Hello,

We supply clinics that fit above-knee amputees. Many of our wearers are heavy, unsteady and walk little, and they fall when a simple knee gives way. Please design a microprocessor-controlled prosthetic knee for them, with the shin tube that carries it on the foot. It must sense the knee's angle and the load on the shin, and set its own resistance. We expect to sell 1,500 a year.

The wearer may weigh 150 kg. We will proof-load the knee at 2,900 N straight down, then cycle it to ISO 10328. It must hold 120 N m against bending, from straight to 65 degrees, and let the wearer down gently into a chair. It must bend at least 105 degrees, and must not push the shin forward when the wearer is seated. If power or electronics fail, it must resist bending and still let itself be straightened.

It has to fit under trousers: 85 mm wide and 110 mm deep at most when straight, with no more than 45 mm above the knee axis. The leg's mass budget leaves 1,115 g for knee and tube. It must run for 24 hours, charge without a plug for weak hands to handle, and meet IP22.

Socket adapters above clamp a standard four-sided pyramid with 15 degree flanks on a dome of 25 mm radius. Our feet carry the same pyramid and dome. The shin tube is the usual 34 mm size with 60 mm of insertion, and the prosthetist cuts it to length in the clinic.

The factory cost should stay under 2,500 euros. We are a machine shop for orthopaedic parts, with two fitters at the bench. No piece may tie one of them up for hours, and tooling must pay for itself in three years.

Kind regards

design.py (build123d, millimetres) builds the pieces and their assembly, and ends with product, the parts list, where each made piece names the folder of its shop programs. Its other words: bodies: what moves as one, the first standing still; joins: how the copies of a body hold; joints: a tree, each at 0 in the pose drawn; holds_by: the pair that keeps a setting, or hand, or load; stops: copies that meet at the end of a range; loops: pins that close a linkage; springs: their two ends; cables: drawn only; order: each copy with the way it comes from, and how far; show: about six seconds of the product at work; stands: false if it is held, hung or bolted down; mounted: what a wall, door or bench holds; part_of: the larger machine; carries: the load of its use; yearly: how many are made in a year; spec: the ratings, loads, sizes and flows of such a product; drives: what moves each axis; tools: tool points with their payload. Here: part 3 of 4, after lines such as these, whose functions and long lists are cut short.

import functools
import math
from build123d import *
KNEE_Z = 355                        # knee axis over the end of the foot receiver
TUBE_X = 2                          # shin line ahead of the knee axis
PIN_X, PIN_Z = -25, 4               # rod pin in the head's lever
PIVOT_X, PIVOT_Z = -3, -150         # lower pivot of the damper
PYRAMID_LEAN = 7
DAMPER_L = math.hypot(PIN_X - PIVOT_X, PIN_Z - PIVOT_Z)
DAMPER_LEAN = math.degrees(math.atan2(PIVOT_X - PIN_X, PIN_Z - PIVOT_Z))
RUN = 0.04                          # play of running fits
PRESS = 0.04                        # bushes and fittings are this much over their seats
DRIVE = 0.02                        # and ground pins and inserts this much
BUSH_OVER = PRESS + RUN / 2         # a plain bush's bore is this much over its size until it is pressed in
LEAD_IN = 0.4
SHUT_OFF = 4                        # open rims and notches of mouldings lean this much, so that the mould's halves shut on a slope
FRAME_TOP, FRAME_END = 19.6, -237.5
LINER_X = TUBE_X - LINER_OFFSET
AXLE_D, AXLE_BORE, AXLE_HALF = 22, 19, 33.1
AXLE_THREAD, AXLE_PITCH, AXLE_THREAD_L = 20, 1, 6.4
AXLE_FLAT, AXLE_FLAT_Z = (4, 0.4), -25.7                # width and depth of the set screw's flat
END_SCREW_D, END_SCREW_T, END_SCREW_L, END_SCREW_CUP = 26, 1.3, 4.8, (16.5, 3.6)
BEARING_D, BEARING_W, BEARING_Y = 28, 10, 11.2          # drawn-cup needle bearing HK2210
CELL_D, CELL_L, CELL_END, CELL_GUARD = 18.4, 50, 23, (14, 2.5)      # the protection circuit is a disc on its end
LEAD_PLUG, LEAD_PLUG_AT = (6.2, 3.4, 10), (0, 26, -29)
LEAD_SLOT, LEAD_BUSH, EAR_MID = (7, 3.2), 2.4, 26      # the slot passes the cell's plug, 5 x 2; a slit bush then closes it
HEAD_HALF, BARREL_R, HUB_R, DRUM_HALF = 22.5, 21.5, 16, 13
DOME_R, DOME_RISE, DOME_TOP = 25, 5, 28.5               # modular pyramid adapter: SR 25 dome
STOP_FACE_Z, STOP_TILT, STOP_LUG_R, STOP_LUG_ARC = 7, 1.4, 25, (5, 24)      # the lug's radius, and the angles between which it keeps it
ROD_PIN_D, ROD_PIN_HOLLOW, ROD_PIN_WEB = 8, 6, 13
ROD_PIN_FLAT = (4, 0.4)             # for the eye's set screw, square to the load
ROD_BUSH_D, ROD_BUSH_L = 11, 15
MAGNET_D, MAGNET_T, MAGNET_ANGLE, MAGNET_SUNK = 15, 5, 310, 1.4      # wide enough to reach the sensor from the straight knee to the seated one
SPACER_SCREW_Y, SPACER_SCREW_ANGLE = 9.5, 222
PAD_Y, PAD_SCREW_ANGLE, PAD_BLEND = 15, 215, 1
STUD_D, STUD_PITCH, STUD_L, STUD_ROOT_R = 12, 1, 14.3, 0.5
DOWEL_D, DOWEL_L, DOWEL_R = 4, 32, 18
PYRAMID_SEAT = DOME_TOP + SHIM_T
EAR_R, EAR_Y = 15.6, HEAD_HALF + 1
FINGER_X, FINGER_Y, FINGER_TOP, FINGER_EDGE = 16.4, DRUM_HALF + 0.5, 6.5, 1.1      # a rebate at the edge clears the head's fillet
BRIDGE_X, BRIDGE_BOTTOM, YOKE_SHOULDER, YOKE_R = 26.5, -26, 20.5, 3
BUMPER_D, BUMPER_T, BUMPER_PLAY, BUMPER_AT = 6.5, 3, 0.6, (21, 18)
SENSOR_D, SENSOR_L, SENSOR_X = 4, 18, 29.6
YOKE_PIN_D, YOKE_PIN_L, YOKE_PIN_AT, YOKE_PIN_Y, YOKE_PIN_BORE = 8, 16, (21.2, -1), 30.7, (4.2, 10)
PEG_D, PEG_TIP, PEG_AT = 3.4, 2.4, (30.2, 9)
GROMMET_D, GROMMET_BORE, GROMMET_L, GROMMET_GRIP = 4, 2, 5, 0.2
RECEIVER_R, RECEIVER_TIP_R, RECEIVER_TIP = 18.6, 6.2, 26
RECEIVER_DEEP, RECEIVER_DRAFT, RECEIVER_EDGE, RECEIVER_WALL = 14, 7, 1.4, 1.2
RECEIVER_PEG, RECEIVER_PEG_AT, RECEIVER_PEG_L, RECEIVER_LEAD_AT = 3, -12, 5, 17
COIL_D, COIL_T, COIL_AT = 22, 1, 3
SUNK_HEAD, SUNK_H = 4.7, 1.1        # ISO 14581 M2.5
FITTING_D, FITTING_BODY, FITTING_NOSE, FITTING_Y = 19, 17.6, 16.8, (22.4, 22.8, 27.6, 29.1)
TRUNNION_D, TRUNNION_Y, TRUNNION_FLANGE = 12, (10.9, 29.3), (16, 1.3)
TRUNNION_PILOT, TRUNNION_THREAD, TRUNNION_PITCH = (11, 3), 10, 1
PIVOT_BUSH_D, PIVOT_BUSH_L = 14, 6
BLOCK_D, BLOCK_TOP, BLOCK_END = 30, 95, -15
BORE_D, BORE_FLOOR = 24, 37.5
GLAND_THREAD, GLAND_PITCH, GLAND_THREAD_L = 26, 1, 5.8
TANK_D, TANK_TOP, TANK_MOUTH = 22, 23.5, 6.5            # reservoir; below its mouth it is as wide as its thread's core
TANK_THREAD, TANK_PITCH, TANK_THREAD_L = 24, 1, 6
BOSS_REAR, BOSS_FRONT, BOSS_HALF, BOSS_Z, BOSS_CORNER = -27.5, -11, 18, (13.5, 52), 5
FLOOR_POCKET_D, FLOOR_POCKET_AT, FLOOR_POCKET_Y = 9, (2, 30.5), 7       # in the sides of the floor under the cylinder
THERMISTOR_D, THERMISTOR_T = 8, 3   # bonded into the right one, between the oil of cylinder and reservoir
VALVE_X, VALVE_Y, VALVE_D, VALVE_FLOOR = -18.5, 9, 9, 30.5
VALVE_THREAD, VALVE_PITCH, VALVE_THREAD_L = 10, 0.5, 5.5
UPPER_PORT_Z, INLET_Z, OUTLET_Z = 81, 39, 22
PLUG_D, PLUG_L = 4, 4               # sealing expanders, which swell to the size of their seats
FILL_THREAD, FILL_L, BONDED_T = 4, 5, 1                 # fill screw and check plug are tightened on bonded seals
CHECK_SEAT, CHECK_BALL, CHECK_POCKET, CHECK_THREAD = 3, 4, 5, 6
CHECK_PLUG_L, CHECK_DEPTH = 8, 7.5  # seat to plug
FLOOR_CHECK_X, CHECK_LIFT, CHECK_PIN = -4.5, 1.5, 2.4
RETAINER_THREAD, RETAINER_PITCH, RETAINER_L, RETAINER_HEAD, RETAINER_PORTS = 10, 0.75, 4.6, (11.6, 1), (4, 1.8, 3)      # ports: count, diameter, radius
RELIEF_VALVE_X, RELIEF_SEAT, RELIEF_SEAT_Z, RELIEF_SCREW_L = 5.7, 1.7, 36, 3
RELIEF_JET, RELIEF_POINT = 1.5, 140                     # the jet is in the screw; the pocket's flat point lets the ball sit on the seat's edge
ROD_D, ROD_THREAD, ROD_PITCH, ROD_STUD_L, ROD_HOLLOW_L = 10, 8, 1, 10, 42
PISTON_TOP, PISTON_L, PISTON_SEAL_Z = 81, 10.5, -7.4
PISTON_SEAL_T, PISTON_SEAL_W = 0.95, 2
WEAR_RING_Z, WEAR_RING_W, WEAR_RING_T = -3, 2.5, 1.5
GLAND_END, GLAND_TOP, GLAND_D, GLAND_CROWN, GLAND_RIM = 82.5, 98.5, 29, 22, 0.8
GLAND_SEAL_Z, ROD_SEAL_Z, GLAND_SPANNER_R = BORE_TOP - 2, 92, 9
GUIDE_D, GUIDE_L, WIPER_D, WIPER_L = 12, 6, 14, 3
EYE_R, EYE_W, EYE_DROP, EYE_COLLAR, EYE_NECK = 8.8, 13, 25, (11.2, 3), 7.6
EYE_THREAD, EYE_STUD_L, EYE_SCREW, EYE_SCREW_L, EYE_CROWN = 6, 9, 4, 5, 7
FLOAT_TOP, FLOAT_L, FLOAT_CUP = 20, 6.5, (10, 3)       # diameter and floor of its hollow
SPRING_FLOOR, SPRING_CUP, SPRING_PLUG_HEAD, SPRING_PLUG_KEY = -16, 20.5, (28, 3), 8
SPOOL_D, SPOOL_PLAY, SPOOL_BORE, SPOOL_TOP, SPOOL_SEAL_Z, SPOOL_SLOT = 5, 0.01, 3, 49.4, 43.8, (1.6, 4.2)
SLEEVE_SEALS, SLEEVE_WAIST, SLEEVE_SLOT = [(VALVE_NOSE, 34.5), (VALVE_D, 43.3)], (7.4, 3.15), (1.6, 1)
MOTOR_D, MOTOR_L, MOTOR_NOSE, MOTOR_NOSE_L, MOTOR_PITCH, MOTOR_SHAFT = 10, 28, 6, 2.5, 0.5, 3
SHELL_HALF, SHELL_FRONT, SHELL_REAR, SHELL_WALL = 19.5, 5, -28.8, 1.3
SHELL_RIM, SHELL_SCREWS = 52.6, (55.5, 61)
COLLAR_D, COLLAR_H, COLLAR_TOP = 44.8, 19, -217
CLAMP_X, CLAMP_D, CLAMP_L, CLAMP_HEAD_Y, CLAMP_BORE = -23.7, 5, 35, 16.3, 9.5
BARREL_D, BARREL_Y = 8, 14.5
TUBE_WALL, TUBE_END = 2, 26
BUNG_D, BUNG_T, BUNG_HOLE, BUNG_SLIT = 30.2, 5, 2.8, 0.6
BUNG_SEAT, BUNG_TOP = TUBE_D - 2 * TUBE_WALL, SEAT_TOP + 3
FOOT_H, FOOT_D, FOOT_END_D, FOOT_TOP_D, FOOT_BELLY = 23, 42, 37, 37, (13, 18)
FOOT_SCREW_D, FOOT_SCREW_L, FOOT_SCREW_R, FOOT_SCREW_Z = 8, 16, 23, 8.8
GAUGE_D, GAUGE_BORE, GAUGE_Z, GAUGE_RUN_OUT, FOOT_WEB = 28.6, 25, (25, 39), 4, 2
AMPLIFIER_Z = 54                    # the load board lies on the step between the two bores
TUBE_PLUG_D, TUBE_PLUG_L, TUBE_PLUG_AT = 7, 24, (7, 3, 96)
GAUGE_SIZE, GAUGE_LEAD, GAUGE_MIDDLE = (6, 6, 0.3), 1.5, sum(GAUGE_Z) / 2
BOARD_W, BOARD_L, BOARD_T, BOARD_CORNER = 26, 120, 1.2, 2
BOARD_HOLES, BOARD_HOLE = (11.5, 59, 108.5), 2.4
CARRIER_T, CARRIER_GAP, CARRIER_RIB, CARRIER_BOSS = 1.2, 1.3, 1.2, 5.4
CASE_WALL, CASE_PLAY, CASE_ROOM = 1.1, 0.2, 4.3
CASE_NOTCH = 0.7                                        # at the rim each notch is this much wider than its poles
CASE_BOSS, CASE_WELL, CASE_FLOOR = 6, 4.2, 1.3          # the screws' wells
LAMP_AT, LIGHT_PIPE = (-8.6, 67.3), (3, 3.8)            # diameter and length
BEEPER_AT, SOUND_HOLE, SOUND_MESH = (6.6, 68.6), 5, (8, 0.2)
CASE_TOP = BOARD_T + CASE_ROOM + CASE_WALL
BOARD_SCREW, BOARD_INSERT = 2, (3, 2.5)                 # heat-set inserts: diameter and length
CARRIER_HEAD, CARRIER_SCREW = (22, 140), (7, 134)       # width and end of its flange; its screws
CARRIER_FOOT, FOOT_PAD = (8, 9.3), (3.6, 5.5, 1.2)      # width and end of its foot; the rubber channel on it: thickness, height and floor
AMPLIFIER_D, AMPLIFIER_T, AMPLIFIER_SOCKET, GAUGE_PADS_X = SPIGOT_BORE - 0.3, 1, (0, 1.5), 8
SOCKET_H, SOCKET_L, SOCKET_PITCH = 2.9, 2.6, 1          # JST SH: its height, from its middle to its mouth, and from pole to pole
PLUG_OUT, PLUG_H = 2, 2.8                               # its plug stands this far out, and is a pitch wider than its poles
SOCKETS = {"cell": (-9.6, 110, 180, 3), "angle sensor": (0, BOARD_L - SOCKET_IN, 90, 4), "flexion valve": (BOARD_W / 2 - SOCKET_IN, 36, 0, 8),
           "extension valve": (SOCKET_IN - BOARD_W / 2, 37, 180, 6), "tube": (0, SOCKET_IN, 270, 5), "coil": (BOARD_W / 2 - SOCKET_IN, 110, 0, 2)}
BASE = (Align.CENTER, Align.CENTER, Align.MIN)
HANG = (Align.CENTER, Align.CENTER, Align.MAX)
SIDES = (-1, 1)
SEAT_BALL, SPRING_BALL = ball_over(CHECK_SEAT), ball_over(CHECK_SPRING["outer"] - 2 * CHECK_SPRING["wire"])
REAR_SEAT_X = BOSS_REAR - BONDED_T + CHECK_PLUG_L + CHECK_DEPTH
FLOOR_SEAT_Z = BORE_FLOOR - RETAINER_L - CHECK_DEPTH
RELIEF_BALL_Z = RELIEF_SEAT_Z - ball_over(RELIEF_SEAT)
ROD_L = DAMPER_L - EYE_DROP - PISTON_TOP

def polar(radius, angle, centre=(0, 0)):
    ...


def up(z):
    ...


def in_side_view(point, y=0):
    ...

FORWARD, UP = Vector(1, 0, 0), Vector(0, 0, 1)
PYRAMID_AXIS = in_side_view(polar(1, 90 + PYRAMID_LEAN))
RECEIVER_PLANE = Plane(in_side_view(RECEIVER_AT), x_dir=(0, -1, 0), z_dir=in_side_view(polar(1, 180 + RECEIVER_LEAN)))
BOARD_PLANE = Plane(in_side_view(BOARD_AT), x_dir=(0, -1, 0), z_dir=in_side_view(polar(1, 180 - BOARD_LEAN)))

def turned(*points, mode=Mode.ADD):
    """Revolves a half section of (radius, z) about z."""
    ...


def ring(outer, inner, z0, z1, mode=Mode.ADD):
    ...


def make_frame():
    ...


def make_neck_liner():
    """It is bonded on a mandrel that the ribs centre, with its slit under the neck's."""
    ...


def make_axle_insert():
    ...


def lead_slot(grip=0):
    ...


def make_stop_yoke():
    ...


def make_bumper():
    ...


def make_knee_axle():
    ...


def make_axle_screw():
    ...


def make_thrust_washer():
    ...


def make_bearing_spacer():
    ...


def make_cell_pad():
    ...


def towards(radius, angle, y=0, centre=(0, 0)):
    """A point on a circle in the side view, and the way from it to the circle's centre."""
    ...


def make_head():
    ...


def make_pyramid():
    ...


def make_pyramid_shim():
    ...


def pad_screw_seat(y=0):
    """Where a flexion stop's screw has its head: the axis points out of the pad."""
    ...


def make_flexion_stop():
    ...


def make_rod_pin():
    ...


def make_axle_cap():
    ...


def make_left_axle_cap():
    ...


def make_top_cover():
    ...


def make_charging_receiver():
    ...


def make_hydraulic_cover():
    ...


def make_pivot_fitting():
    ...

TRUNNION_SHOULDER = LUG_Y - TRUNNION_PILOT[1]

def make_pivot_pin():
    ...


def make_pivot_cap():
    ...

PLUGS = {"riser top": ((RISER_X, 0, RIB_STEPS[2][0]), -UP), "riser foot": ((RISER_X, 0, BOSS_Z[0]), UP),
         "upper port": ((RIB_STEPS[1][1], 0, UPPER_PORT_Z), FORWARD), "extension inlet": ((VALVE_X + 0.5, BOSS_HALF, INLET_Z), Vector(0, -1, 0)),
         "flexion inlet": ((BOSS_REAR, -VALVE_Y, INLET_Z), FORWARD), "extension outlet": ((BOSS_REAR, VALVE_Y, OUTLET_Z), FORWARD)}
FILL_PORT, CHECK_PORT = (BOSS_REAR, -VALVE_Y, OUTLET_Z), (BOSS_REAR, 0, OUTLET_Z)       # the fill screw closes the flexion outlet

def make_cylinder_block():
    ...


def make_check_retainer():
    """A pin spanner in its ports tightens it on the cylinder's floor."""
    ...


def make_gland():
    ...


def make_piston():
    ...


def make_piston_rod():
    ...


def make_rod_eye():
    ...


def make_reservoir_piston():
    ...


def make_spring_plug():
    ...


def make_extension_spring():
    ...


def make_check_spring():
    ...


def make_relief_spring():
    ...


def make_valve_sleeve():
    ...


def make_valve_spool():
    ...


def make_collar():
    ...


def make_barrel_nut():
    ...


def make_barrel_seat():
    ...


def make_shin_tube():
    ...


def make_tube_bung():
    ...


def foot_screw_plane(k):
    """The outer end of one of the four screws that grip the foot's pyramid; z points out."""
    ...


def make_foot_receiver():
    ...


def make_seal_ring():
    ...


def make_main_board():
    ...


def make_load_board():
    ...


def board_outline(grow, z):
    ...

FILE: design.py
def make_board_carrier():
    width, end = CARRIER_HEAD
    with BuildPart() as carrier:
        with BuildSketch(Plane.XY.offset(-CARRIER_GAP)):
            add(board_outline(CASE_PLAY + CASE_WALL, 0))
            with Locations((0, end)):
                RectangleRounded(width, end / 2, 3, align=(Align.CENTER, Align.MAX))
            RectangleRounded(CARRIER_FOOT[0], 2 * CARRIER_FOOT[1], 1)
            with Locations(*[(side * CARRIER_SCREW[0], CARRIER_SCREW[1]) for side in SIDES]):
                Circle(1.4, mode=Mode.SUBTRACT)
        extrude(amount=-CARRIER_T)
        extrude(board_outline(0, 0), -CARRIER_GAP)
        extrude(board_outline(-CARRIER_RIB, 0), -CARRIER_GAP, mode=Mode.SUBTRACT)
        with Locations(*[(0, y) for y in BOARD_HOLES]):
            Cone(CARRIER_BOSS / 2 + 0.1, CARRIER_BOSS / 2, CARRIER_GAP, align=HANG)
            Hole(BOARD_INSERT[0] / 2)
    return carrier.part


def case_room():
    """The room under the board cover, and the notches by which the leads leave it."""
    with BuildPart() as room:
        extrude(board_outline(CASE_PLAY, -CARRIER_GAP), CARRIER_GAP + BOARD_T + CASE_ROOM, taper=1)
        with Locations(*[(0, y, BOARD_T) for y in BOARD_HOLES]):
            Cone(CASE_BOSS / 2, CASE_BOSS / 2 + 0.1, CASE_ROOM, align=BASE, mode=Mode.SUBTRACT)
        fillet(room.edges().group_by(Axis.Z)[-1], CASE_WALL / 2)
        for across, along, opens, poles in SOCKETS.values():
            with BuildSketch(Plane.XY.offset(-CARRIER_GAP)):
                with Locations(Location((across, along), opens)):
                    Rectangle(3 * SOCKET_L, poles * SOCKET_PITCH + CASE_NOTCH, align=(Align.MIN, Align.CENTER))
            extrude(amount=CARRIER_GAP + BOARD_T + SOCKET_H, taper=SHUT_OFF)
    return room.part


def make_board_cover():
    with BuildPart() as cover:
        extrude(board_outline(CASE_PLAY + CASE_WALL, -CARRIER_GAP), CARRIER_GAP + CASE_TOP, taper=1)
        fillet(cover.edges().group_by(Axis.Z)[-1], 1.5 * CASE_WALL)
        add(case_room(), mode=Mode.SUBTRACT)
        with Locations(*[(0, y, BOARD_T + CASE_FLOOR) for y in BOARD_HOLES]):
            Cone(CASE_WELL / 2, CASE_WELL / 2 + 0.1, CASE_ROOM + CASE_WALL, align=BASE, mode=Mode.SUBTRACT)
            Cylinder(BOARD_HOLE / 2, CASE_FLOOR, align=HANG, mode=Mode.SUBTRACT)
        for place, d in ((LAMP_AT, LIGHT_PIPE[0]), (BEEPER_AT, SOUND_HOLE)):
            with Locations((*place, CASE_TOP)):
                Cylinder(d / 2, CASE_WALL, align=HANG, mode=Mode.SUBTRACT)
    return cover.part


# ---- Bought parts
def sleeve(outer, inner, length):
    with BuildPart() as part:
        ring(outer, inner, 0, length)
    return part.part


def disc(d, length):
    with BuildPart() as part:
        Cylinder(d / 2, length, align=BASE)
    return part.part


def key_socket(z, across, depth):
    with BuildSketch(Plane.XY.offset(z)) as socket:
        RegularPolygon(across / 2, 6, major_radius=False)
    extrude(socket.sketch, -depth, mode=Mode.SUBTRACT)


def shank(d, length):
    """Half section of a screw's shank under z = 0."""
    tip = min(0.12 * d, 0.6)
    return [(d / 2, tip - length), (d / 2 - tip, -length), (0, -length)]


def make_set_screw(d, length, jet=None):
    with BuildPart() as screw:
        turned((0, 0), (d / 2, 0), *shank(d, length))
        key_socket(0, d / 2, length * (2 / 3 if jet else 0.39))
        if jet:
            Hole(jet / 2)
    return screw.part


def make_cap_screw(d, length, head, key):
    with BuildPart() as screw:
        turned((0, d), (head / 2 - 0.4, d), (head / 2, 0.9 * d), (head / 2, 0), (d / 2, 0), *shank(d, length))
        key_socket(d, key, 0.55 * d)
    return screw.part


def make_button_screw(d, length, head, height, key):
    with BuildPart() as screw:
        turned((0, height), (0.25 * head, height), (0.45 * head, 0.4 * height), (head / 2, 0.15 * height), (head / 2, 0), (d / 2, 0), *shank(d, length))
        key_socket(height, key, 0.6 * height)
    return screw.part


def make_sunk_screw(length):
    with BuildPart() as screw:
        turned((0, 0), (SUNK_HEAD / 2, 0), (1.25, -SUNK_H), *shank(2.5, length))
        with BuildSketch():
            Polygon(*[polar(1.2 if k % 2 else 0.85, 30 * k) for k in range(12)], align=None)
        extrude(amount=-0.8, mode=Mode.SUBTRACT)
    return screw.part


def make_o_ring(bore, cord):
    with BuildPart() as seal:
        Torus((bore + cord) / 2, cord / 2)
    return seal.part


def make_cell():
    with BuildPart() as cell:
        Cylinder(CELL_D / 2, CELL_L, align=BASE)
        Cylinder(CELL_GUARD[0] / 2, CELL_GUARD[1], align=HANG)
    return cell.part


def make_lead_plug():
    with BuildPart() as plug:
        Box(*LEAD_PLUG)
    return plug.part


def make_board_plug(poles):
    """What stands out of the socket, along x."""
    with BuildPart() as plug:
        Box(PLUG_OUT, (poles + 1) * SOCKET_PITCH, PLUG_H)
    return plug.part


def make_foot_pad():
    thick, height, floor = FOOT_PAD
    with BuildPart() as pad:
        with BuildSketch(Plane.YZ):
            with Locations((-floor, 0)):
                RectangleRounded(height, thick, floor, align=(Align.MIN, Align.CENTER))
            Rectangle(height, CARRIER_T, align=(Align.MIN, Align.CENTER), mode=Mode.SUBTRACT)
        extrude(amount=CARRIER_FOOT[0] / 2, both=True)
    return pad.part


def make_lead_bush():
    with BuildPart() as bush:
        extrude(lead_slot(GROMMET_GRIP), EAR_R - AXLE_BORE / 2)
        Hole(LEAD_BUSH / 2)
    return bush.part


def make_dowel(d, length, bore=None):
    """A hardened dowel under z = 0; with a bore, it has a thread to pull it by."""
    with BuildPart() as dowel:
        Cylinder((d + DRIVE) / 2, length, align=HANG)
        chamfer(dowel.edges().filter_by(GeomType.CIRCLE), LEAD_IN)
        if bore:
            Cylinder(bore[0] / 2, bore[1], align=HANG, mode=Mode.SUBTRACT)
    return dowel.part


def make_expander():
    with BuildPart() as plug:
        Cylinder((PLUG_D + PRESS) / 2, PLUG_L, align=HANG)
        Cylinder(PLUG_D / 4, PLUG_L / 4, align=HANG, mode=Mode.SUBTRACT)
    return plug.part


def make_light_pipe():
    d, length = LIGHT_PIPE
    with BuildPart() as pipe:
        turned((0, 0.5), (d / 2 + 0.4, 0.5), (d / 2 + 0.4, 0), (d / 2 + PRESS * 2, 0), (d / 2 + PRESS * 2, -CASE_WALL), (d / 2 - 0.1, -CASE_WALL - LEAD_IN),
               (d / 2 - 0.1, -length), (0, -length))
    return pipe.part


def make_check_ball():
    with BuildPart() as ball:
        Sphere(CHECK_BALL / 2)
    return ball.part


def make_valve_motor():
    with BuildPart() as motor:
        Cylinder(MOTOR_D / 2, MOTOR_L, align=BASE)
        chamfer(motor.edges().group_by(Axis.Z)[-1], LEAD_IN)
        ring(MOTOR_NOSE, MOTOR_SHAFT + RUN, -MOTOR_NOSE_L, 0)
    return motor.part


def make_motor_shaft():
    tongue = BOSS_Z[1] - MOTOR_NOSE_L - SPOOL_TOP + SPOOL_SLOT[1] - 0.3
    with BuildPart() as shaft:
        Cylinder(MOTOR_SHAFT / 2, MOTOR_NOSE_L + tongue, align=HANG)
        with Locations(*[(0, side * (SPOOL_SLOT[0] + MOTOR_SHAFT - RUN) / 2, -MOTOR_NOSE_L) for side in SIDES]):
            Box(MOTOR_SHAFT, MOTOR_SHAFT, tongue, align=HANG, mode=Mode.SUBTRACT)
        chamfer(shaft.edges().group_by(Axis.Z)[0].filter_by(Axis.X), LEAD_IN)
    return shaft.part


def make_strain_gauge():
    width, length, thick = GAUGE_SIZE
    with BuildPart() as gauge:
        ring(GAUGE_D + 2 * thick, GAUGE_D, 0, length)
        Box(GAUGE_D, width, length, align=(Align.MIN, Align.CENTER, Align.MIN), mode=Mode.INTERSECT)
    return gauge.part


# ---- Places
KNEE = Pos(0, 0, KNEE_Z)
SHIN = Pos(TUBE_X, 0, 0)
PIVOT = KNEE * Pos(PIVOT_X, 0, PIVOT_Z)
DAMPER = PIVOT * Rot(0, -DAMPER_LEAN, 0)
ROD_PIN = KNEE * Pos(PIN_X, 0, PIN_Z)
COLLAR = KNEE * SHIN * Pos(0, 0, COLLAR_TOP - COLLAR_H / 2)
RECEIVER = KNEE * RECEIVER_PLANE.location
BOARD = KNEE * BOARD_PLANE.location
RIGHT, LEFT = OUTWARD = (Rot(90, 0, 0), Rot(-90, 0, 0))
VALVES = [DAMPER * Pos(VALVE_X, side * VALVE_Y, 0) for side in SIDES]       # flexion, extension
CHECKS = [DAMPER * Pos(REAR_SEAT_X, 0, OUTLET_Z) * Rot(0, -90, 0), DAMPER * Pos(FLOOR_CHECK_X, 0, FLOOR_SEAT_Z)]      # to the upper, to the lower chamber
RELIEF_VALVE = DAMPER * Pos(RELIEF_VALVE_X, 0, 0)
PYRAMID = KNEE * Rot(0, -PYRAMID_LEAN, 0)


def facing(at, out):
    return Plane(at, z_dir=out).location


def board_plug(name):
    across, along, opens, poles = SOCKETS[name]
    return BOARD * Pos(across, along, BOARD_T + SOCKET_H / 2) * Rot(0, 0, opens) * Pos(SOCKET_L + PLUG_OUT / 2, 0, 0) * make_board_plug(poles)


if __name__ == "__main__":
    insert, axle_screw, washer, bumper, pad = make_axle_insert(), make_axle_screw(), make_thrust_washer(), make_bumper(), make_flexion_stop()
    fitting, pivot_pin, pivot_cap = make_pivot_fitting(), make_pivot_pin(), make_pivot_cap()
    valve_sleeve, spool, check_spring, gauge = make_valve_sleeve(), make_valve_spool(), make_check_spring(), make_strain_gauge()
    assembly = Compound(children=[
        KNEE * make_frame(),  # Frame-1
        KNEE * Pos(LINER_X, 0, FRAME_END) * make_neck_liner(),  # Neck liner-1
        *[KNEE * out * insert for out in OUTWARD],  # Axle insert
        KNEE * make_stop_yoke(),  # Stop yoke-1
        *[KNEE * Pos(in_side_view(YOKE_PIN_AT)) * out * up(YOKE_PIN_Y) * make_dowel(YOKE_PIN_D, YOKE_PIN_L, YOKE_PIN_BORE) for out in OUTWARD],  # Yoke pin
        *[KNEE * Pos(BUMPER_AT[0], side * BUMPER_AT[1], STOP_FACE_Z - BUMPER_T) * bumper for side in SIDES],  # Bumper
        KNEE * Pos(SENSOR_X, 0, BRIDGE_BOTTOM) * disc(SENSOR_D, SENSOR_L),  # Angle sensor-1
        KNEE * LEFT * make_knee_axle(),  # Knee axle-1
        KNEE * Pos(0, EAR_MID, -EAR_R) * make_lead_bush(),  # Lead bush-1
        KNEE * Pos(0, -EAR_MID, AXLE_D / 2 - AXLE_FLAT[1] + 6) * make_set_screw(3, 6),  # Axle set screw-1
        *[KNEE * out * up(AXLE_HALF) * axle_screw for out in OUTWARD],  # Axle screw
        KNEE * LEFT * up(CELL_END - CELL_L) * make_cell(),  # Cell-1
        KNEE * Pos(LEAD_PLUG_AT) * make_lead_plug(),  # Cell plug-1
        KNEE * Rot(0, 0, 180) * Pos(LEAD_PLUG_AT) * make_lead_plug(),  # Coil plug-1
        KNEE * RIGHT * up(CELL_L + CELL_GUARD[1] - CELL_END) * make_cell_pad(),  # Cell pad-1
        *[KNEE * out * up(HEAD_HALF) * washer for out in OUTWARD],  # Thrust washer
        KNEE * RIGHT * make_axle_cap(),  # Axle cap-1
        KNEE * LEFT * make_left_axle_cap(),  # Left axle cap-1
        *[KNEE * Pos(PEG_AT[0], side * PEG_AT[1], FINGER_TOP) * sleeve(GROMMET_D, GROMMET_BORE, -GROMMET_L) for side in SIDES],  # Peg grommet
        KNEE * make_top_cover(),  # Top cover-1
        KNEE * make_head(),  # Head-1
        PYRAMID * up(PYRAMID_SEAT) * make_pyramid(),  # Pyramid-1
        PYRAMID * up(DOME_TOP) * make_pyramid_shim(),  # Pyramid shim-1
        PYRAMID * Pos(0, DOWEL_L / 2, DOWEL_R) * LEFT * make_dowel(DOWEL_D, DOWEL_L),  # Pyramid dowel-1
        *[KNEE * out * up(BEARING_Y) * sleeve(BEARING_D, AXLE_D, BEARING_W) for out in OUTWARD],  # Needle bearing
        KNEE * LEFT * make_bearing_spacer(),  # Bearing spacer-1
        *[KNEE * facing(*towards(BEARING_D / 2 - 0.05 + 8, SPACER_SCREW_ANGLE, side * SPACER_SCREW_Y)) * Rot(180, 0, 0) * make_set_screw(3, 8) for side in SIDES],  # Spacer screw
        KNEE * facing(*towards(BARREL_R - MAGNET_SUNK, MAGNET_ANGLE)) * disc(MAGNET_D, MAGNET_T),  # Magnet-1
        *[ROD_PIN * out * up(HEAD_HALF - LEAD_IN - ROD_BUSH_L) * sleeve(ROD_BUSH_D + PRESS, ROD_PIN_D + BUSH_OVER, ROD_BUSH_L) for out in OUTWARD],  # Rod bush
        *[KNEE * Pos(0, side * PAD_Y, 0) * pad for side in SIDES],  # Flexion stop

        *[KNEE * pad_screw_seat(side * PAD_Y).location * make_sunk_screw(6) for side in SIDES],  # Stop screw
        DAMPER * up(DAMPER_L) * LEFT * make_rod_pin(),  # Rod pin-1
        DAMPER * up(DAMPER_L) * make_rod_eye(),  # Rod eye-1
        DAMPER * facing((ROD_PIN_FLAT[1] - ROD_PIN_D / 2 - EYE_SCREW_L, 0, DAMPER_L), -FORWARD) * make_set_screw(EYE_SCREW, EYE_SCREW_L),  # Eye screw-1
        DAMPER * up(PISTON_TOP) * make_piston_rod(),  # Piston rod-1
        DAMPER * up(PISTON_TOP) * make_piston(),  # Piston-1
        DAMPER * up(PISTON_TOP + PISTON_SEAL_Z) * make_o_ring(18.77, 1.78),  # Seal energiser-1
        DAMPER * up(PISTON_TOP + PISTON_SEAL_Z - PISTON_SEAL_W / 2) * sleeve(BORE_D, BORE_D - 2 * PISTON_SEAL_T, PISTON_SEAL_W),  # Piston seal-1
        DAMPER * up(PISTON_TOP + WEAR_RING_Z - WEAR_RING_W / 2) * sleeve(BORE_D - RUN, BORE_D - 2 * WEAR_RING_T - RUN, WEAR_RING_W),  # Wear ring-1
        DAMPER * make_cylinder_block(),  # Cylinder block-1
        DAMPER * make_gland(),  # Gland-1
        DAMPER * up(GLAND_SEAL_Z) * make_o_ring(21, 1.5),  # Gland seal-1
        DAMPER * up(ROD_SEAL_Z) * make_o_ring(ROD_D, 1.5),  # Rod seal-1
        DAMPER * up(GLAND_END) * sleeve(GUIDE_D + PRESS, ROD_D + BUSH_OVER, GUIDE_L),  # Rod guide-1
        DAMPER * up(GLAND_TOP - WIPER_L) * sleeve(WIPER_D + 2 * PRESS, ROD_D - RUN, WIPER_L),  # Wiper-1
        DAMPER * up(FLOAT_TOP) * make_reservoir_piston(),  # Reservoir piston-1
        DAMPER * up(FLOAT_TOP - FLOAT_L / 2) * make_o_ring(18, 2),  # Reservoir seal-1
        DAMPER * up(SPRING_FLOOR) * make_extension_spring(),  # Extension spring-1
        DAMPER * up(BLOCK_END) * make_spring_plug(),  # Spring plug-1
        *[seat * up(SEAT_BALL) * make_check_ball() for seat in CHECKS],  # Check ball
        *[seat * up(SEAT_BALL + SPRING_BALL) * check_spring for seat in CHECKS],  # Check spring
        CHECKS[0] * up(CHECK_DEPTH + CHECK_PLUG_L) * make_button_screw(CHECK_THREAD, CHECK_PLUG_L, 10.5, 3.3, 4),  # Check plug-1
        DAMPER * facing(CHECK_PORT, -FORWARD) * sleeve(10, CHECK_THREAD + 0.1, BONDED_T),  # Check plug seal-1
        CHECKS[1] * up(CHECK_DEPTH + RETAINER_L) * make_check_retainer(),  # Check retainer-1
        RELIEF_VALVE * up(RELIEF_BALL_Z) * make_check_ball(),  # Relief ball-1
        RELIEF_VALVE * up(TANK_TOP + RELIEF_SCREW_L) * make_relief_spring(),  # Relief spring-1
        RELIEF_VALVE * facing((0, 0, TANK_TOP), -UP) * make_set_screw(CHECK_THREAD, RELIEF_SCREW_L, RELIEF_JET),  # Relief screw-1
        DAMPER * facing(FILL_PORT, -FORWARD) * up(BONDED_T) * make_cap_screw(FILL_THREAD, FILL_L, 7, 3),  # Fill screw-1
        DAMPER * facing(FILL_PORT, -FORWARD) * sleeve(7, FILL_THREAD + 0.1, BONDED_T),  # Fill seal-1
        *[DAMPER * facing(at, -along) * make_expander() for at, along in PLUGS.values()],  # Plug
        *[valve * valve_sleeve for valve in VALVES],  # Valve sleeve
        *[valve * up(SLEEVE_SEALS[0][1]) * make_o_ring(6.3, 1) for valve in VALVES],  # Nose seal
        *[valve * up(SLEEVE_SEALS[1][1]) * make_o_ring(7, 1) for valve in VALVES],  # Sleeve seal
        *[valve * spool for valve in VALVES],  # Valve spool
        *[valve * up(SPOOL_SEAL_Z) * make_o_ring(3.3, 1) for valve in VALVES],  # Spool seal
        *[valve * up(BOSS_Z[1]) * make_valve_motor() for valve in VALVES],  # Valve motor
        *[valve * up(BOSS_Z[1]) * make_motor_shaft() for valve in VALVES],  # Motor shaft
        DAMPER * Pos(in_side_view(FLOOR_POCKET_AT)) * RIGHT * up(FLOOR_POCKET_Y) * disc(THERMISTOR_D, THERMISTOR_T),  # Oil thermistor-1
        DAMPER * make_hydraulic_cover(),  # Hydraulic cover-1
        *[DAMPER * facing((SHELL_REAR, 0, z), -FORWARD) * make_button_screw(2.5, 5, 4.7, 1.4, 1.5) for z in SHELL_SCREWS],  # Cover screw
        *[PIVOT * out * up(FITTING_Y[0]) * sleeve(PIVOT_BUSH_D + PRESS, TRUNNION_D + BUSH_OVER, PIVOT_BUSH_L) for out in OUTWARD],  # Pivot bush
        *[PIVOT * out * fitting for out in OUTWARD],  # Pivot fitting
        *[PIVOT * out * pivot_pin for out in OUTWARD],  # Pivot pin
        *[PIVOT * out * up(TRUNNION_Y[1]) * pivot_cap for out in OUTWARD],  # Pivot cap
        BOARD * make_board_carrier(),  # Board carrier-1
        *[BOARD * facing((side * CARRIER_SCREW[0], CARRIER_SCREW[1], -CARRIER_GAP - CARRIER_T), -UP) * make_button_screw(2.5, 6, 4.7, 1.4, 1.5) for side in SIDES],  # Carrier screw
        BOARD * make_main_board(),  # Main board-1
        board_plug("flexion valve"),  # Eight-pole plug-1
        board_plug("extension valve"),  # Six-pole plug-1
        board_plug("tube"),  # Five-pole plug-1
        board_plug("angle sensor"),  # Four-pole plug-1
        board_plug("coil"),  # Two-pole plug-1
        BOARD * Pos(0, -CARRIER_FOOT[1], -CARRIER_GAP - CARRIER_T / 2) * make_foot_pad(),  # Carrier pad-1
        *[BOARD * Pos(0, y) * sleeve(BOARD_INSERT[0], BOARD_SCREW, -BOARD_INSERT[1]) for y in BOARD_HOLES],  # Board insert
        BOARD * make_board_cover(),  # Board cover-1
        BOARD * Pos(*LAMP_AT, CASE_TOP) * make_light_pipe(),  # Light pipe-1
        BOARD * Pos(*BEEPER_AT, CASE_TOP) * disc(*SOUND_MESH),  # Sound mesh-1
        *[BOARD * Pos(0, y, BOARD_T + CASE_FLOOR) * make_cap_screw(BOARD_SCREW, 5, 3.8, 1.5) for y in BOARD_HOLES],  # Board screw
        RECEIVER * make_charging_receiver(),  # Charging receiver-1
        RECEIVER * Pos(0, COIL_AT, -RECEIVER_WALL - COIL_T) * disc(COIL_D, COIL_T),  # Charging coil-1
        RECEIVER * Pos(0, RECEIVER_TIP, -0.1) * make_sunk_screw(6),  # Receiver screw-1
        COLLAR * make_collar(),  # Collar-1
        COLLAR * Pos(CLAMP_X, -BARREL_Y, 0) * make_barrel_nut(),  # Barrel nut-1
        COLLAR * Pos(CLAMP_X, BARREL_Y, 0) * make_barrel_seat(),  # Barrel seat-1
        COLLAR * Pos(CLAMP_X, CLAMP_HEAD_Y, 0) * LEFT * make_cap_screw(CLAMP_D, CLAMP_L, 8.5, 4),  # Clamp screw-1
        SHIN * up(TUBE_END) * make_shin_tube(),  # Shin tube-1
        KNEE * SHIN * up(BUNG_TOP - BUNG_T) * make_tube_bung(),  # Tube bung-1
        SHIN * up((FOOT_H + TUBE_END) / 2) * make_seal_ring(),  # Seal ring-1
        SHIN * make_foot_receiver(),  # Foot receiver-1
        *[SHIN * foot_screw_plane(k).location * make_set_screw(FOOT_SCREW_D, FOOT_SCREW_L) for k in range(4)],  # Foot screw
        *[SHIN * Rot(0, 0, turn) * up(GAUGE_MIDDLE - GAUGE_SIZE[1] / 2) * gauge for turn in (0, 180)],  # Strain gauge
        SHIN * up(AMPLIFIER_Z) * make_load_board(),  # Load board-1
        SHIN * Pos(TUBE_PLUG_AT) * disc(TUBE_PLUG_D, TUBE_PLUG_L),  # Tube plug-1
    ])


def male(d, pitch, start, end):
    return {"male": True, "d": d, "pitch": pitch, "from": [0, 0, start], "to": [0, 0, end]}


def female(d, pitch, start, end):
    return {**male(d, pitch, start, end), "male": False}


def made(folder, material, finish, *threads):
    return {"folder": folder, "material": material, "finish": finish, **({"threads": list(threads)} if threads else {})}


DARK, HARD_COAT, BRIGHT = "#403e40 plastic", "#35383a anodised aluminium", "aluminium"
PIECES = {
    "Frame": made("frame", "aluminium A356", "#c4b4a0 paint") | {"inside": "black paint"},
    "Neck liner": made("neck_liner", "stainless steel 420", "stainless steel"),
    "Axle insert": made("axle_insert", "stainless steel 420", "stainless steel"),
    "Stop yoke": made("stop_yoke", "aluminium 7075-T6", HARD_COAT),
    "Bumper": made("bumper", "TPU", "black rubber"),
    "Knee axle": made("knee_axle", "bearing steel 100Cr6", "blackened steel",
        *(female(AXLE_THREAD, AXLE_PITCH, side * AXLE_HALF, side * (AXLE_HALF - AXLE_THREAD_L)) for side in SIDES)),
    "Axle screw": made("axle_screw", "aluminium 7075-T6", BRIGHT,
        male(AXLE_THREAD, AXLE_PITCH, -1.6 * AXLE_PITCH, -END_SCREW_L)),
    "Cell pad": made("cell_pad", "foam", "grey foam"),
    "Thrust washer": made("thrust_washer", "acetal (POM)", "black plastic"),
    "Axle cap": made("axle_cap", "TPU", DARK),
    "Left axle cap": made("left_axle_cap", "TPU", DARK),
    "Top cover": made("top_cover", "PC-ABS", DARK),
    "Head": made("head", "aluminium 7075-T6", BRIGHT,
        {**female(STUD_D, STUD_PITCH, 0, 0), "from": list(PYRAMID_AXIS * DOME_TOP), "to": list(PYRAMID_AXIS * BEARING_D / 2)}),
    "Pyramid": made("pyramid", "stainless steel 420", "stainless steel",
        male(STUD_D, STUD_PITCH, -1.6 * STUD_PITCH, -STUD_L)),
    "Pyramid shim": made("pyramid_shim", "stainless steel 420", "stainless steel"),
    "Bearing spacer": made("bearing_spacer", "aluminium 6061-T6", BRIGHT),
    "Flexion stop": made("flexion_stop", "PA6-GF30", "#d8d8d2 plastic"),
    "Rod pin": made("rod_pin", "stainless steel 420", "stainless steel") | {"inside": "blackened steel"},
    "Rod eye": made("rod_eye", "alloy steel 42CrMo4", "nickel",
        male(EYE_THREAD, 1, -EYE_DROP - 1.6, -EYE_DROP - EYE_STUD_L)),
    "Piston rod": made("piston_rod", "alloy steel 42CrMo4", "chrome",
        male(ROD_THREAD, ROD_PITCH, -1.6 * ROD_PITCH, -ROD_STUD_L), female(EYE_THREAD, 1, ROD_L, ROD_L - EYE_STUD_L - 2)),
    "Piston": made("piston", "aluminium 7075-T6", HARD_COAT,
        female(ROD_THREAD, ROD_PITCH, 0, -PISTON_L)),
    "Cylinder block": made("cylinder_block", "aluminium 6061-T6", HARD_COAT,
        female(GLAND_THREAD, GLAND_PITCH, BLOCK_TOP, BLOCK_TOP - GLAND_THREAD_L), female(TANK_THREAD, TANK_PITCH, BLOCK_END, BLOCK_END + TANK_THREAD_L + 1.5),
        *({**female(VALVE_THREAD, VALVE_PITCH, 0, 0), "from": [VALVE_X, side * VALVE_Y, BOSS_Z[1]], "to": [VALVE_X, side * VALVE_Y, BOSS_Z[1] - VALVE_THREAD_L]}
          for side in SIDES),
        {**female(RETAINER_THREAD, RETAINER_PITCH, 0, 0), "from": [FLOOR_CHECK_X, 0, BORE_FLOOR], "to": [FLOOR_CHECK_X, 0, BORE_FLOOR - RETAINER_L - 1.6]},
        *({**female(TRUNNION_THREAD, TRUNNION_PITCH, 0, 0), "from": [0, side * (TRUNNION_SHOULDER - LEAD_IN), 0], "to": [0, side * TRUNNION_Y[0], 0]} for side in SIDES)),
    "Check retainer": made("check_retainer", "stainless steel 303", "stainless steel",
        male(RETAINER_THREAD, RETAINER_PITCH, -1.6 * RETAINER_PITCH, -RETAINER_L)),
    "Gland": made("gland", "aluminium 6061-T6", HARD_COAT,
        male(GLAND_THREAD, GLAND_PITCH, BLOCK_TOP - 1.6 * GLAND_PITCH, BLOCK_TOP - GLAND_THREAD_L)),
    "Reservoir piston": made("reservoir_piston", "aluminium 6061-T6", BRIGHT),
    "Extension spring": made("extension_spring", "spring steel", "zinc steel"),
    "Spring plug": made("spring_plug", "aluminium 6061-T6", BRIGHT,
        male(TANK_THREAD, TANK_PITCH, 1.6 * TANK_PITCH, TANK_THREAD_L)),
    "Check spring": made("check_spring", "stainless steel 304", "stainless steel"),
    "Relief spring": made("relief_spring", "spring steel", "steel"),
    "Valve sleeve": made("valve_sleeve", "stainless steel 420", "stainless steel",
        male(VALVE_THREAD, VALVE_PITCH, BOSS_Z[1], BOSS_Z[1] - VALVE_THREAD_L + 1.2)),
    "Valve spool": made("valve_spool", "stainless steel 420", "stainless steel"),
    "Hydraulic cover": made("hydraulic_cover", "PC-ABS", "#35383a plastic"),
    "Pivot fitting": made("pivot_fitting", "aluminium 7075-T6", "#a89e78 anodised aluminium"),
    "Pivot pin": made("pivot_pin", "stainless steel 420", "stainless steel",
        male(TRUNNION_THREAD, TRUNNION_PITCH, TRUNNION_SHOULDER - 1.6 * TRUNNION_PITCH, TRUNNION_Y[0])),
    "Pivot cap": made("pivot_cap", "TPU", "#58565a plastic"),
    "Board carrier": made("board_carrier", "PC-ABS", "black plastic"),
    "Board cover": made("board_cover", "PC-ABS", "black plastic"),
    "Main board": made("main_board", "FR4", "green"),
    "Load board": made("load_board", "FR4", "green"),
    "Charging receiver": made("charging_receiver", "PC-ABS", DARK),
    "Collar": made("collar", "aluminium 7075-T6", "#4a4b4c anodised aluminium"),
    "Barrel nut": made("barrel_nut", "stainless steel 303", "stainless steel"),
    "Barrel seat": made("barrel_seat", "aluminium 7075-T6", BRIGHT),
    "Shin tube": made("shin_tube", "aluminium 7075-T6", BRIGHT),
    "Tube bung": made("tube_bung", "rubber NBR", "black rubber"),
    "Seal ring": made("seal_ring", "rubber NBR", "black rubber"),
    "Foot receiver": made("foot_receiver", "titanium grade 5", "stainless steel"),
}


def bought(name, finish, material, grams, *threads):
    return {"bought": name, "finish": finish, "material": material, "grams": grams, **({"threads": list(threads)} if threads else {})}


GEAR_MOTOR = "gear motor 10 mm, 3 V 1 W, planetary 64:1, with absolute magnetic encoder on its output"
PIECES |= {name: {"bought": size} for name, size in {
    "Axle set screw": "ISO4026 M3x6", "Spacer screw": "ISO4026 M3x8", "Eye screw": "ISO4026 M4x5",
    "Check plug": "ISO7380 M6x8", "Fill screw": "ISO4762 M4x5", "Cover screw": "ISO7380 M2.5x5", "Carrier screw": "ISO7380 M2.5x6",
    "Board insert": "INSERT M2x2.5", "Board screw": "ISO4762 M2x5", "Magnet": "MAGNET 15x5", "Check ball": "BALL 4", "Relief ball": "BALL 4",
    "Seal energiser": "ORING 18.77x1.78", "Gland seal": "ORING 21x1.5", "Rod seal": "ORING 10x1.5", "Reservoir seal": "ORING 18x2",
    "Nose seal": "ORING 6.3x1", "Sleeve seal": "ORING 7x1", "Spool seal": "ORING 3.3x1"}.items()}
PIECES |= {
    "Foot screw": {"bought": "ISO4026 M8x16", "finish": "stainless steel"},
    "Clamp screw": {"bought": "ISO4762 M5x35", "finish": "stainless steel"},
    "Yoke pin": bought("DIN7979 8x16 hardened dowel with M5 pulling thread", "stainless steel", "stainless steel 420", 5.1),
    "Pyramid dowel": bought("ISO8734 4x32 hardened dowel", "stainless steel", "stainless steel 420", 3.1),
    "Plug": bought("pull-set sealing expander 4 x 4, 500 bar", "stainless steel", "stainless steel 304", 0.37),
    "Check plug seal": bought("self-centring bonded seal M6, 10 x 1, steel and NBR", "zinc steel", "steel", 0.3),
    "Fill seal": bought("self-centring bonded seal M4, 7 x 1, steel and NBR", "zinc steel", "steel", 0.15),
    "Stop screw": bought("ISO14581 M2.5x6 countersunk hexalobular screw", "stainless steel", "stainless steel 304", 0.3, male(2.5, 0.45, -SUNK_H, -6)),
    "Receiver screw": bought("ISO14581 M2.5x6 countersunk hexalobular screw", "stainless steel", "stainless steel 304", 0.3, male(2.5, 0.45, -SUNK_H, -6)),
    "Relief screw": bought("orifice screw M6x3 with hexagon socket, 1.5 jet", "stainless steel", "stainless steel 303", 0.45, male(CHECK_THREAD, 1, 0, -RELIEF_SCREW_L)),
    "Needle bearing": bought("drawn-cup needle bearing HK2210, 22 x 28 x 10", "steel", "steel", 12.5),
    "Rod bush": bought("plain bush 8 x 11 x 15, fibre-filled polymer for 150 MPa", "black plastic", "PA6-GF30", 1),
    "Pivot bush": bought("plain bush 12 x 14 x 6, fibre-filled polymer for 150 MPa", "black plastic", "PA6-GF30", 0.35),
    "Piston seal": bought("piston seal ring 24 x 22.1 x 2, bronze-filled PTFE, 400 bar", "brown plastic", "PTFE", 0.4) | {"flexible": True},
    "Wear ring": bought("split piston guide ring 24 x 21 x 2.5, bronze-filled PTFE", "brown plastic", "PTFE", 0.8) | {"flexible": True},
    "Peg grommet": bought("silicone sleeve 4 x 2 x 5", "black rubber", "silicone", 0.06),
    "Cell plug": bought("keyed, latching in-line plug and socket, 3 poles, 1.2 pitch, 2.5 A", "black plastic", "plastic", 0.3),
    "Coil plug": bought("keyed, latching in-line plug and socket, 2 poles, 1.2 pitch, 2.5 A", "black plastic", "plastic", 0.3),
    "Tube plug": bought("keyed round in-line plug and socket, 5 poles, 7 x 24", "black plastic", "plastic", 2),
    **{f"{word}-pole plug": bought(f"keyed crimp plug JST SH, {poles} poles, 1 A", "white plastic", "plastic", 0.02 * poles)
       for word, poles in (("Two", 2), ("Four", 4), ("Five", 5), ("Six", 6), ("Eight", 8))},
    "Carrier pad": bought("NBR U-channel 3.6 x 5.5 for 1.2 sheet, 8 long", "black rubber", "rubber NBR", 0.13),
    "Rod guide": bought("wrapped plain bush 10 x 12 x 6, PTFE-lined", "bronze", "bronze", 1.5),
    "Lead bush": bought("slit oval silicone cable bush 7.2 x 3.4 x 6", "black rubber", "silicone", 0.12),
    "Light pipe": bought("press-in light pipe 3 x 3.8, ribbed", "clear", "PC", 0.04),
    "Sound mesh": bought("self-adhesive water-repellent acoustic mesh, 8 x 0.2", "black fabric", "fabric", 0.01),
    "Wiper": bought("rod wiper 10 x 14 x 3, NBR", "black rubber", "rubber NBR", 0.3),
    "Valve motor": bought(GEAR_MOTOR, "steel", "steel", 10.5, male(MOTOR_NOSE, MOTOR_PITCH, 0, -MOTOR_NOSE_L)),
    "Motor shaft": bought(GEAR_MOTOR, "steel", "steel", 0.3),
    "Cell": bought("lithium-ion cell 18500, 3.7 V 2000 mAh, with protection circuit and thermistor", "blue plastic", "steel", 34),
    "Angle sensor": bought("3D Hall angle sensor 2.8 to 3.5 V, potted, 4 x 18", "black plastic", "plastic", 0.5),
    "Oil thermistor": bought("NTC thermistor 10 kohm, -40 to 125 C, potted, 8 x 3, with two leads", "black plastic", "plastic", 0.25),
    "Charging coil": bought("wireless charging coil 22 mm, 5 V 2 W, on ferrite, with centring magnet", "copper", "copper", 2.5),
    "Strain gauge": bought("foil strain gauge, full bridge 1000 ohm", "#c88a3c plastic", "plastic", 0.05),
}


def at(place, *point):
    return tuple(round(v, 3) for v in (place * Pos(*point)).position)


def way(place, *direction):
    return tuple(round(v, 4) for v in (place * Pos(*direction)).position - place.position)


def copies(name, count):
    return [f"{name}-{k + 1}" for k in range(count)]


def put(names, direction, travel):
    return {"put": [names] if isinstance(names, str) else names, "from": direction, "travel": travel}


def from_both_sides(name, travel):
    return [put(f"{name}-{k + 1}", (0, side, 0), travel) for k, side in enumerate(SIDES)]


def stretched_on(*names):
    return {"put": list(names), "in_place": "opened"}


def lead(d, colours, *stations, beside=(0, 1, 0)):
    """Wires side by side through (body, point, direction) stations; at the last they lie as the pins of their socket do."""
    beside, ahead, rows = Vector(beside), Vector(stations[-1][2]), []
    for body, point, direction in reversed(stations):
        here = Vector(direction)
        beside -= (here + ahead) * (2 * beside.dot(here) / (here + ahead).length ** 2)
        rows.insert(0, (body, Vector(point), direction, beside))
        ahead = here
    return [{"d": d, "finish": f"{colour} plastic",
             "through": [[body, at(Pos(point + beside * (d * (k - (len(colours) - 1) / 2)))), direction] for body, point, direction, beside in rows]}
            for k, colour in enumerate(colours)]


def on_frame(point, direction, place=KNEE):
    return ("frame", at(place, *point), way(place, *Vector(direction).normalized()))


def on_damper(point, direction):
    return ("cylinder", at(DAMPER, *point), way(DAMPER, *Vector(direction).normalized()))


ALONG, BACK_ALONG, REARWARD = way(DAMPER, 0, 0, 1), way(DAMPER, 0, 0, -1), way(DAMPER, -1, 0, 0)
LATERAL, PAIR, CELL_CORES = (0, -1, 0), ("red", "black"), ("black", "white", "red")
BOARD_PLUGS = {"Eight-pole plug-1": "flexion valve", "Six-pole plug-1": "extension valve", "Five-pole plug-1": "tube", "Four-pole plug-1": "angle sensor",
               "Two-pole plug-1": "coil"}
PLUG_NAMES = dict(zip(copies("Plug", len(PLUGS)), PLUGS.values()))


def into_socket(name, poles_aside=0):
    """A cable's last stations: through its notch in the board cover, and into its plug."""
    across, along, opens, _ = SOCKETS[name]
    plug, middle = SOCKET_L + PLUG_OUT * (name != "cell"), polar(poles_aside * SOCKET_PITCH, opens + 90, (across, along))
    return [on_frame((*polar(out, opens, middle), BOARD_T + SOCKET_H / 2), (*polar(-1, opens), 0), BOARD) for out in (plug + PLUG_OUT, plug)]


def at_lead_plug(side, end, direction=-UP):
    x, y, z = LEAD_PLUG_AT
    return on_frame((x, side * y, z + end * LEAD_PLUG[2] / 2), direction)


def plug_to_board(name, side):
    """From under the yoke's ear, in a loop along the frame's wall to the board."""
    return [at_lead_plug(side, -1), on_frame((7, side * 26, -46), FORWARD), on_frame((19, side * 23.8, -43.5), (1, -side * 0.35, 0.1)), *into_socket(name)]


def valve_lead(name, side):
    """Over the motor, down between barrel and cover, and in a loop by the lower pivot to the board."""
    return lead(0.8, (*PAIR, "grey"), on_damper((VALVE_X, side * VALVE_Y, BOSS_Z[1] + MOTOR_L), UP), on_damper((-13, side * 12.8, 86.8), (1, side * 0.66, 0)),
                on_damper((-7, side * 16.5, 79), -UP), on_damper((-7, side * 16.5, 50), -UP), on_damper((-8, side * 17, 25), -UP),
                on_damper((0, side * 18, 16), (1, side * 0.2, 0)), on_frame((12, side * 21, -120), (1, 0, 0.9)), *into_socket(name))


def thermistor_lead():
    """Out of its pocket, and beside the flexion valve's lead into the same plug."""
    return lead(0.5, ("white", "black"), on_damper(in_side_view(FLOOR_POCKET_AT, -FLOOR_POCKET_Y - THERMISTOR_T), LATERAL), on_damper((0, -19, 24), (-0.2, -0.2, -1)),
                on_damper((2, -20.5, 13.5), (1, -0.2, 0)), on_frame((13.5, -21, -123), (1, 0, 0.9)), *into_socket("flexion valve", -3), beside=UP)


def gauge_lead(side):
    """Round the load element to the hole at its side, and up its bore to the load board."""
    r, turn = GAUGE_D / 2 + 0.5, SHIN * Rot(0, 0, 90 - 90 * side)
    return lead(0.4, PAIR, *(on_frame((*polar(r, angle), GAUGE_MIDDLE), (*polar(1, angle + 90), 0), turn) for angle in (10, 45, 82)),
                on_frame((0, r - 1.6, GAUGE_MIDDLE), (0, -1, 0), turn), on_frame((0, GAUGE_BORE / 2, GAUGE_MIDDLE), (0, -1, 0), turn),
                on_frame((3, 6, GAUGE_MIDDLE + 6), (0.3, -0.3, 1), turn), on_frame((GAUGE_PADS_X, 0, AMPLIFIER_Z), UP, turn), beside=FORWARD)

# Supply rails:
#   PACK   3.0 to 4.2 V from the cell through its protection circuit and a 2.5 A fuse. The BQ51050B charges it from the coil with 0.3 A,
#          tells the charger's pad how much to send, and stops when the cell is full or its thermistor reads too hot or too cold
#   VBAT   from PACK through a Schottky diode; a 0.47 F capacitor stands by behind a second one. It feeds only the boost converter
#   +3V6   TPS61022, 3 A, which holds 3.6 V down to 1.8 V of VBAT; a fuller cell passes it by a third diode. It feeds both DRV8837 bridges and the regulator.
#          A motor, pulsed down to 3 V, takes 0.32 A at its rated torque and 0.85 A to break away. They start in turn: 1.8 A from a flat cell, with all else
#   +3V0   MIC5219, 0.5 A: processor, watchdog, inertial unit, radio, encoders, angle sensor, oil thermistor, load board, beeper and vibration motor
#   cell, 3 cores, to J1; its thermistor goes to the charger          angle sensor, 4 cores, I2C, to J2
#   flexion motor and encoder, 6 cores, to J3 and bridge U3           extension motor and encoder, 6 cores, to J4 and bridge U8
#   charging coil, 2 cores, to J5                                     shin tube, 5 cores, SPI, from the load board to J6
#   two gauge bridges, 4 cores each, soldered to the load board's ADS1220     oil thermistor, 2 cores, to J3 and the processor's PA0
# The leads of cell and coil part under the yoke's ears. The knee's lead hangs 210 mm from the bung, so its plug comes 150 mm out of the neck; the tube's
# reaches 40 mm over its top. They are joined with the tube out, and the slack of both is stowed in the tube.
# The knee has no stop button. When PACK fails or runs flat the processor parks the flexion valve on its bleed, opens the extension valve and beeps:
# the knee then bends only slowly, and can always be straightened. That takes 0.24 J; the capacitor gives 0.38 J behind a flat cell and 1.7 J behind a full one.
# A long descent heats the oil: from 55 C the knee beeps and vibrates, and at 70 C it parks the valves in the same way until it has cooled.
# If the processor hangs, the watchdog has restarted it within 35 ms, and it starts by parking the valves, which takes 75 ms more.
CABLES = [
    *lead(0.7, CELL_CORES, on_frame((0, CELL_END, 5), (0, 1, 0)), on_frame((0, EAR_MID, 1), -UP), on_frame((0, EAR_MID, -AXLE_D / 2), -UP), at_lead_plug(1, 1),
          beside=FORWARD),
    *lead(0.7, CELL_CORES, *plug_to_board("cell", 1), beside=UP),
    *lead(0.7, (*PAIR, "white", "blue"), on_frame((SENSOR_X, 0, BRIDGE_BOTTOM), -UP), *into_socket("angle sensor")),
    *valve_lead("flexion valve", -1), *valve_lead("extension valve", 1), *thermistor_lead(),
    *lead(0.8, PAIR, on_frame((0, COIL_AT + COIL_D / 2, -RECEIVER_WALL - COIL_T / 2), (0, 1, -0.2), RECEIVER), on_frame((0, RECEIVER_LEAD_AT + 0.4, -6.5), -UP, RECEIVER),
          on_frame((-27, -9, -154), (0.3, -1, 0.4)), on_frame((-21, -22.5, -140), (0.1, -0.3, 1)), on_frame((-13, -27.5, -110), (0.3, 0, 1)),
          on_frame((-2, -27.5, -75), (0.1, 0, 1)), on_frame((-5.5, -27.5, -40), UP), on_frame((-6, -27, -23), UP), on_frame((-3, -26.3, -19), FORWARD), at_lead_plug(-1, 1),
          beside=(0, 1, 0)),
    *lead(0.8, PAIR, *plug_to_board("coil", -1), beside=UP),
    *lead(1.4, PAIR, on_frame((*AMPLIFIER_SOCKET, AMPLIFIER_Z + AMPLIFIER_T + SOCKET_H), UP, SHIN), on_frame((-9, 0, 92), UP, SHIN),
          on_frame((-9, 0, 133), UP, SHIN), on_frame((-4, -5, 140), (1, -1, 0), SHIN), on_frame((1, -10, 133), -UP, SHIN), on_frame((1, -10, 90), -UP, SHIN),
          on_frame((4, -3.5, 83), (6, 13, 0), SHIN), on_frame(TUBE_PLUG_AT, UP, SHIN)),
    *lead(1.4, PAIR, on_frame(Vector(TUBE_PLUG_AT) + UP * TUBE_PLUG_L, UP, SHIN), on_frame((9, 2, 156), UP, SHIN), on_frame((5.5, 6.5, 162), (-7, 9, 0), SHIN),
          on_frame((2, 11, 156), -UP, SHIN), on_frame((2, 11, 108), -UP, SHIN), on_frame((-0.5, 6.5, 102), (-5, -9, 0), SHIN), on_frame((-3, 2, 108), UP, SHIN),
          on_frame((-3, 2, 150), UP, SHIN), on_frame((0, 0, KNEE_Z + BUNG_TOP - BUNG_T), UP, SHIN), on_frame((0, 0, KNEE_Z + BUNG_TOP - 1), UP, SHIN),
          on_frame((7, 0, -171), (1, 0, 0.15)), on_frame((16, 0, -164), UP), *into_socket("tube")),
    *gauge_lead(-1), *gauge_lead(1)]


def rod_travel(flexion):
    pin = polar(math.hypot(PIN_X, PIN_Z), math.degrees(math.atan2(PIN_Z, PIN_X)) + flexion)
    return math.hypot(pin[0] - PIVOT_X, pin[1] - PIVOT_Z) - DAMPER_L


def bent(flexion):
    """The knee at this angle, with the reservoir piston where the rod's oil puts it."""
    return {"knee": flexion, "reservoir": round(rod_travel(flexion) * (ROD_D / TANK_D) ** 2, 2)}


DEAD_CENTRE = math.degrees(math.atan2(PIVOT_Z, PIVOT_X) - math.atan2(PIN_Z, PIN_X)) + 360
TANK_TRAVEL = bent(DEAD_CENTRE)["reservoir"]


def valve_steps(k):
    return [{"group": f"spool {k}", "steps": [{"put": [f"Valve spool-{k}"]}, stretched_on(f"Spool seal-{k}")]},
            {"group": f"valve {k}", "steps": [{"put": [f"Valve sleeve-{k}"]}, stretched_on(f"Nose seal-{k}", f"Sleeve seal-{k}"),
                                              put(f"@spool {k}", ALONG, 25)]}]


ORDER = [
    {"group": "gland", "steps": [{"put": ["Gland-1"]}, stretched_on("Gland seal-1", "Rod seal-1"), put("Rod guide-1", BACK_ALONG, 10), put("Wiper-1", ALONG, 6)]},
    {"group": "rod", "steps": [{"put": ["Piston rod-1"]}, put("Piston-1", BACK_ALONG, 12), stretched_on("Seal energiser-1"),
                               stretched_on("Piston seal-1", "Wear ring-1")]},
    {"group": "float", "steps": [{"put": ["Reservoir piston-1"]}, stretched_on("Reservoir seal-1")]},
    *valve_steps(1), *valve_steps(2),
    {"group": "damper", "steps": [
        {"put": ["Cylinder block-1"]},
        *(put(name, way(DAMPER, *-along), 8) for name, (_, along) in PLUG_NAMES.items()),
        put("Check ball-1", REARWARD, 20), put("Check spring-1", REARWARD, 20), put("Check plug seal-1", REARWARD, 5), put("Check plug-1", REARWARD, 12),
        put("Check ball-2", ALONG, 75), put("Check spring-2", ALONG, 75), put("Check retainer-1", ALONG, 70),
        put("Relief ball-1", BACK_ALONG, 55), put("Relief spring-1", BACK_ALONG, 55), put("Relief screw-1", BACK_ALONG, 45),
        put("@float", BACK_ALONG, 40), put("@valve 1", ALONG, 70), put("@valve 2", ALONG, 70),
        put(["Valve motor-1", "Motor shaft-1"], ALONG, 52), put(["Valve motor-2", "Motor shaft-2"], ALONG, 52),
        put("@rod", ALONG, 28), put("@gland", ALONG, 52), put("Rod eye-1", ALONG, 14),
        # The oil is drawn in under vacuum at the fill port, with a gauge holding the reservoir piston at its depth; only then does the spring load it
        put("Fill seal-1", REARWARD, 5), put("Fill screw-1", REARWARD, 8),
        put("Extension spring-1", BACK_ALONG, 34), put("Spring plug-1", BACK_ALONG, 10),
        put("Oil thermistor-1", LATERAL, 16), put("Hydraulic cover-1", REARWARD, 36), put(copies("Cover screw", 2), REARWARD, 8)]},
    {"group": "carrier", "steps": [{"put": ["Board carrier-1"]}, put(copies("Board insert", 3), way(BOARD, 0, 0, 1), 6)]},
    {"group": "electronics", "steps": [
        {"put": ["Stop yoke-1"]}, put(copies("Bumper", 2), (0, 0, 1), 18), put(copies("Peg grommet", 2), (0, 0, 1), 18), put("Angle sensor-1", (0, 0, -1), 21),
        put("@carrier", way(BOARD, 0, 0, -1), 10), put(copies("Carrier screw", 2), way(BOARD, 0, 0, -1), 10),
        put("Carrier pad-1", way(BOARD, 0, -1, 0), 8), put("Main board-1", way(BOARD, 0, 0, 1), 10),
        # All six leads are plugged here on the bench, the damper's too, before the cover goes on
        *({"put": [plug], "path": [way(BOARD, *polar(2 * PLUG_OUT, SOCKETS[name][2]), 0), way(BOARD, 0, 0, 15)]} for plug, name in BOARD_PLUGS.items()),
        put("Board cover-1", way(BOARD, 0, 0, 1), 12), put(copies("Board screw", 3), way(BOARD, 0, 0, 1), 10),
        put(["Light pipe-1", "Sound mesh-1"], way(BOARD, 0, 0, 1), 6)]},
    {"group": "head", "steps": [
        {"put": ["Head-1"]}, put("Pyramid shim-1", tuple(PYRAMID_AXIS), 5), put("Pyramid-1", tuple(PYRAMID_AXIS), 17), put("Pyramid dowel-1", (0, 1, 0), 42),
        put("Bearing spacer-1", (0, 1, 0), 38),
        put(copies("Spacer screw", 2), tuple(in_side_view(polar(1, SPACER_SCREW_ANGLE))), 14),
        *from_both_sides("Needle bearing", 14), *from_both_sides("Thrust washer", 5), *from_both_sides("Rod bush", 18),
        put("Magnet-1", tuple(in_side_view(polar(1, MAGNET_ANGLE))), 6),
        put(copies("Flexion stop", 2), tuple(in_side_view(polar(1, PAD_SCREW_ANGLE))), 15),
        put(copies("Stop screw", 2), tuple(in_side_view(polar(1, PAD_SCREW_ANGLE))), 9)]},
    {"group": "receiver", "steps": [{"put": ["Charging receiver-1"]}, put("Charging coil-1", way(RECEIVER, 0, 0, -1), 14)]},
    {"group": "collar", "steps": [{"put": ["Collar-1"]}, put(["Barrel nut-1", "Barrel seat-1"], (0, 0, 1), 22)]},
    {"group": "tube", "steps": [
        {"put": ["Foot receiver-1"]}, put("Strain gauge-1", (1, 0, 0), 12), put("Strain gauge-2", (-1, 0, 0), 12), put("Load board-1", (0, 0, 1), 20),
        stretched_on("Seal ring-1"), put("Shin tube-1", (0, 0, 1), 48), put("Tube plug-1", (0, 0, 1), 90),
        *(put(f"Foot screw-{k + 1}", tuple(foot_screw_plane(k).z_dir), 18) for k in range(4))]},
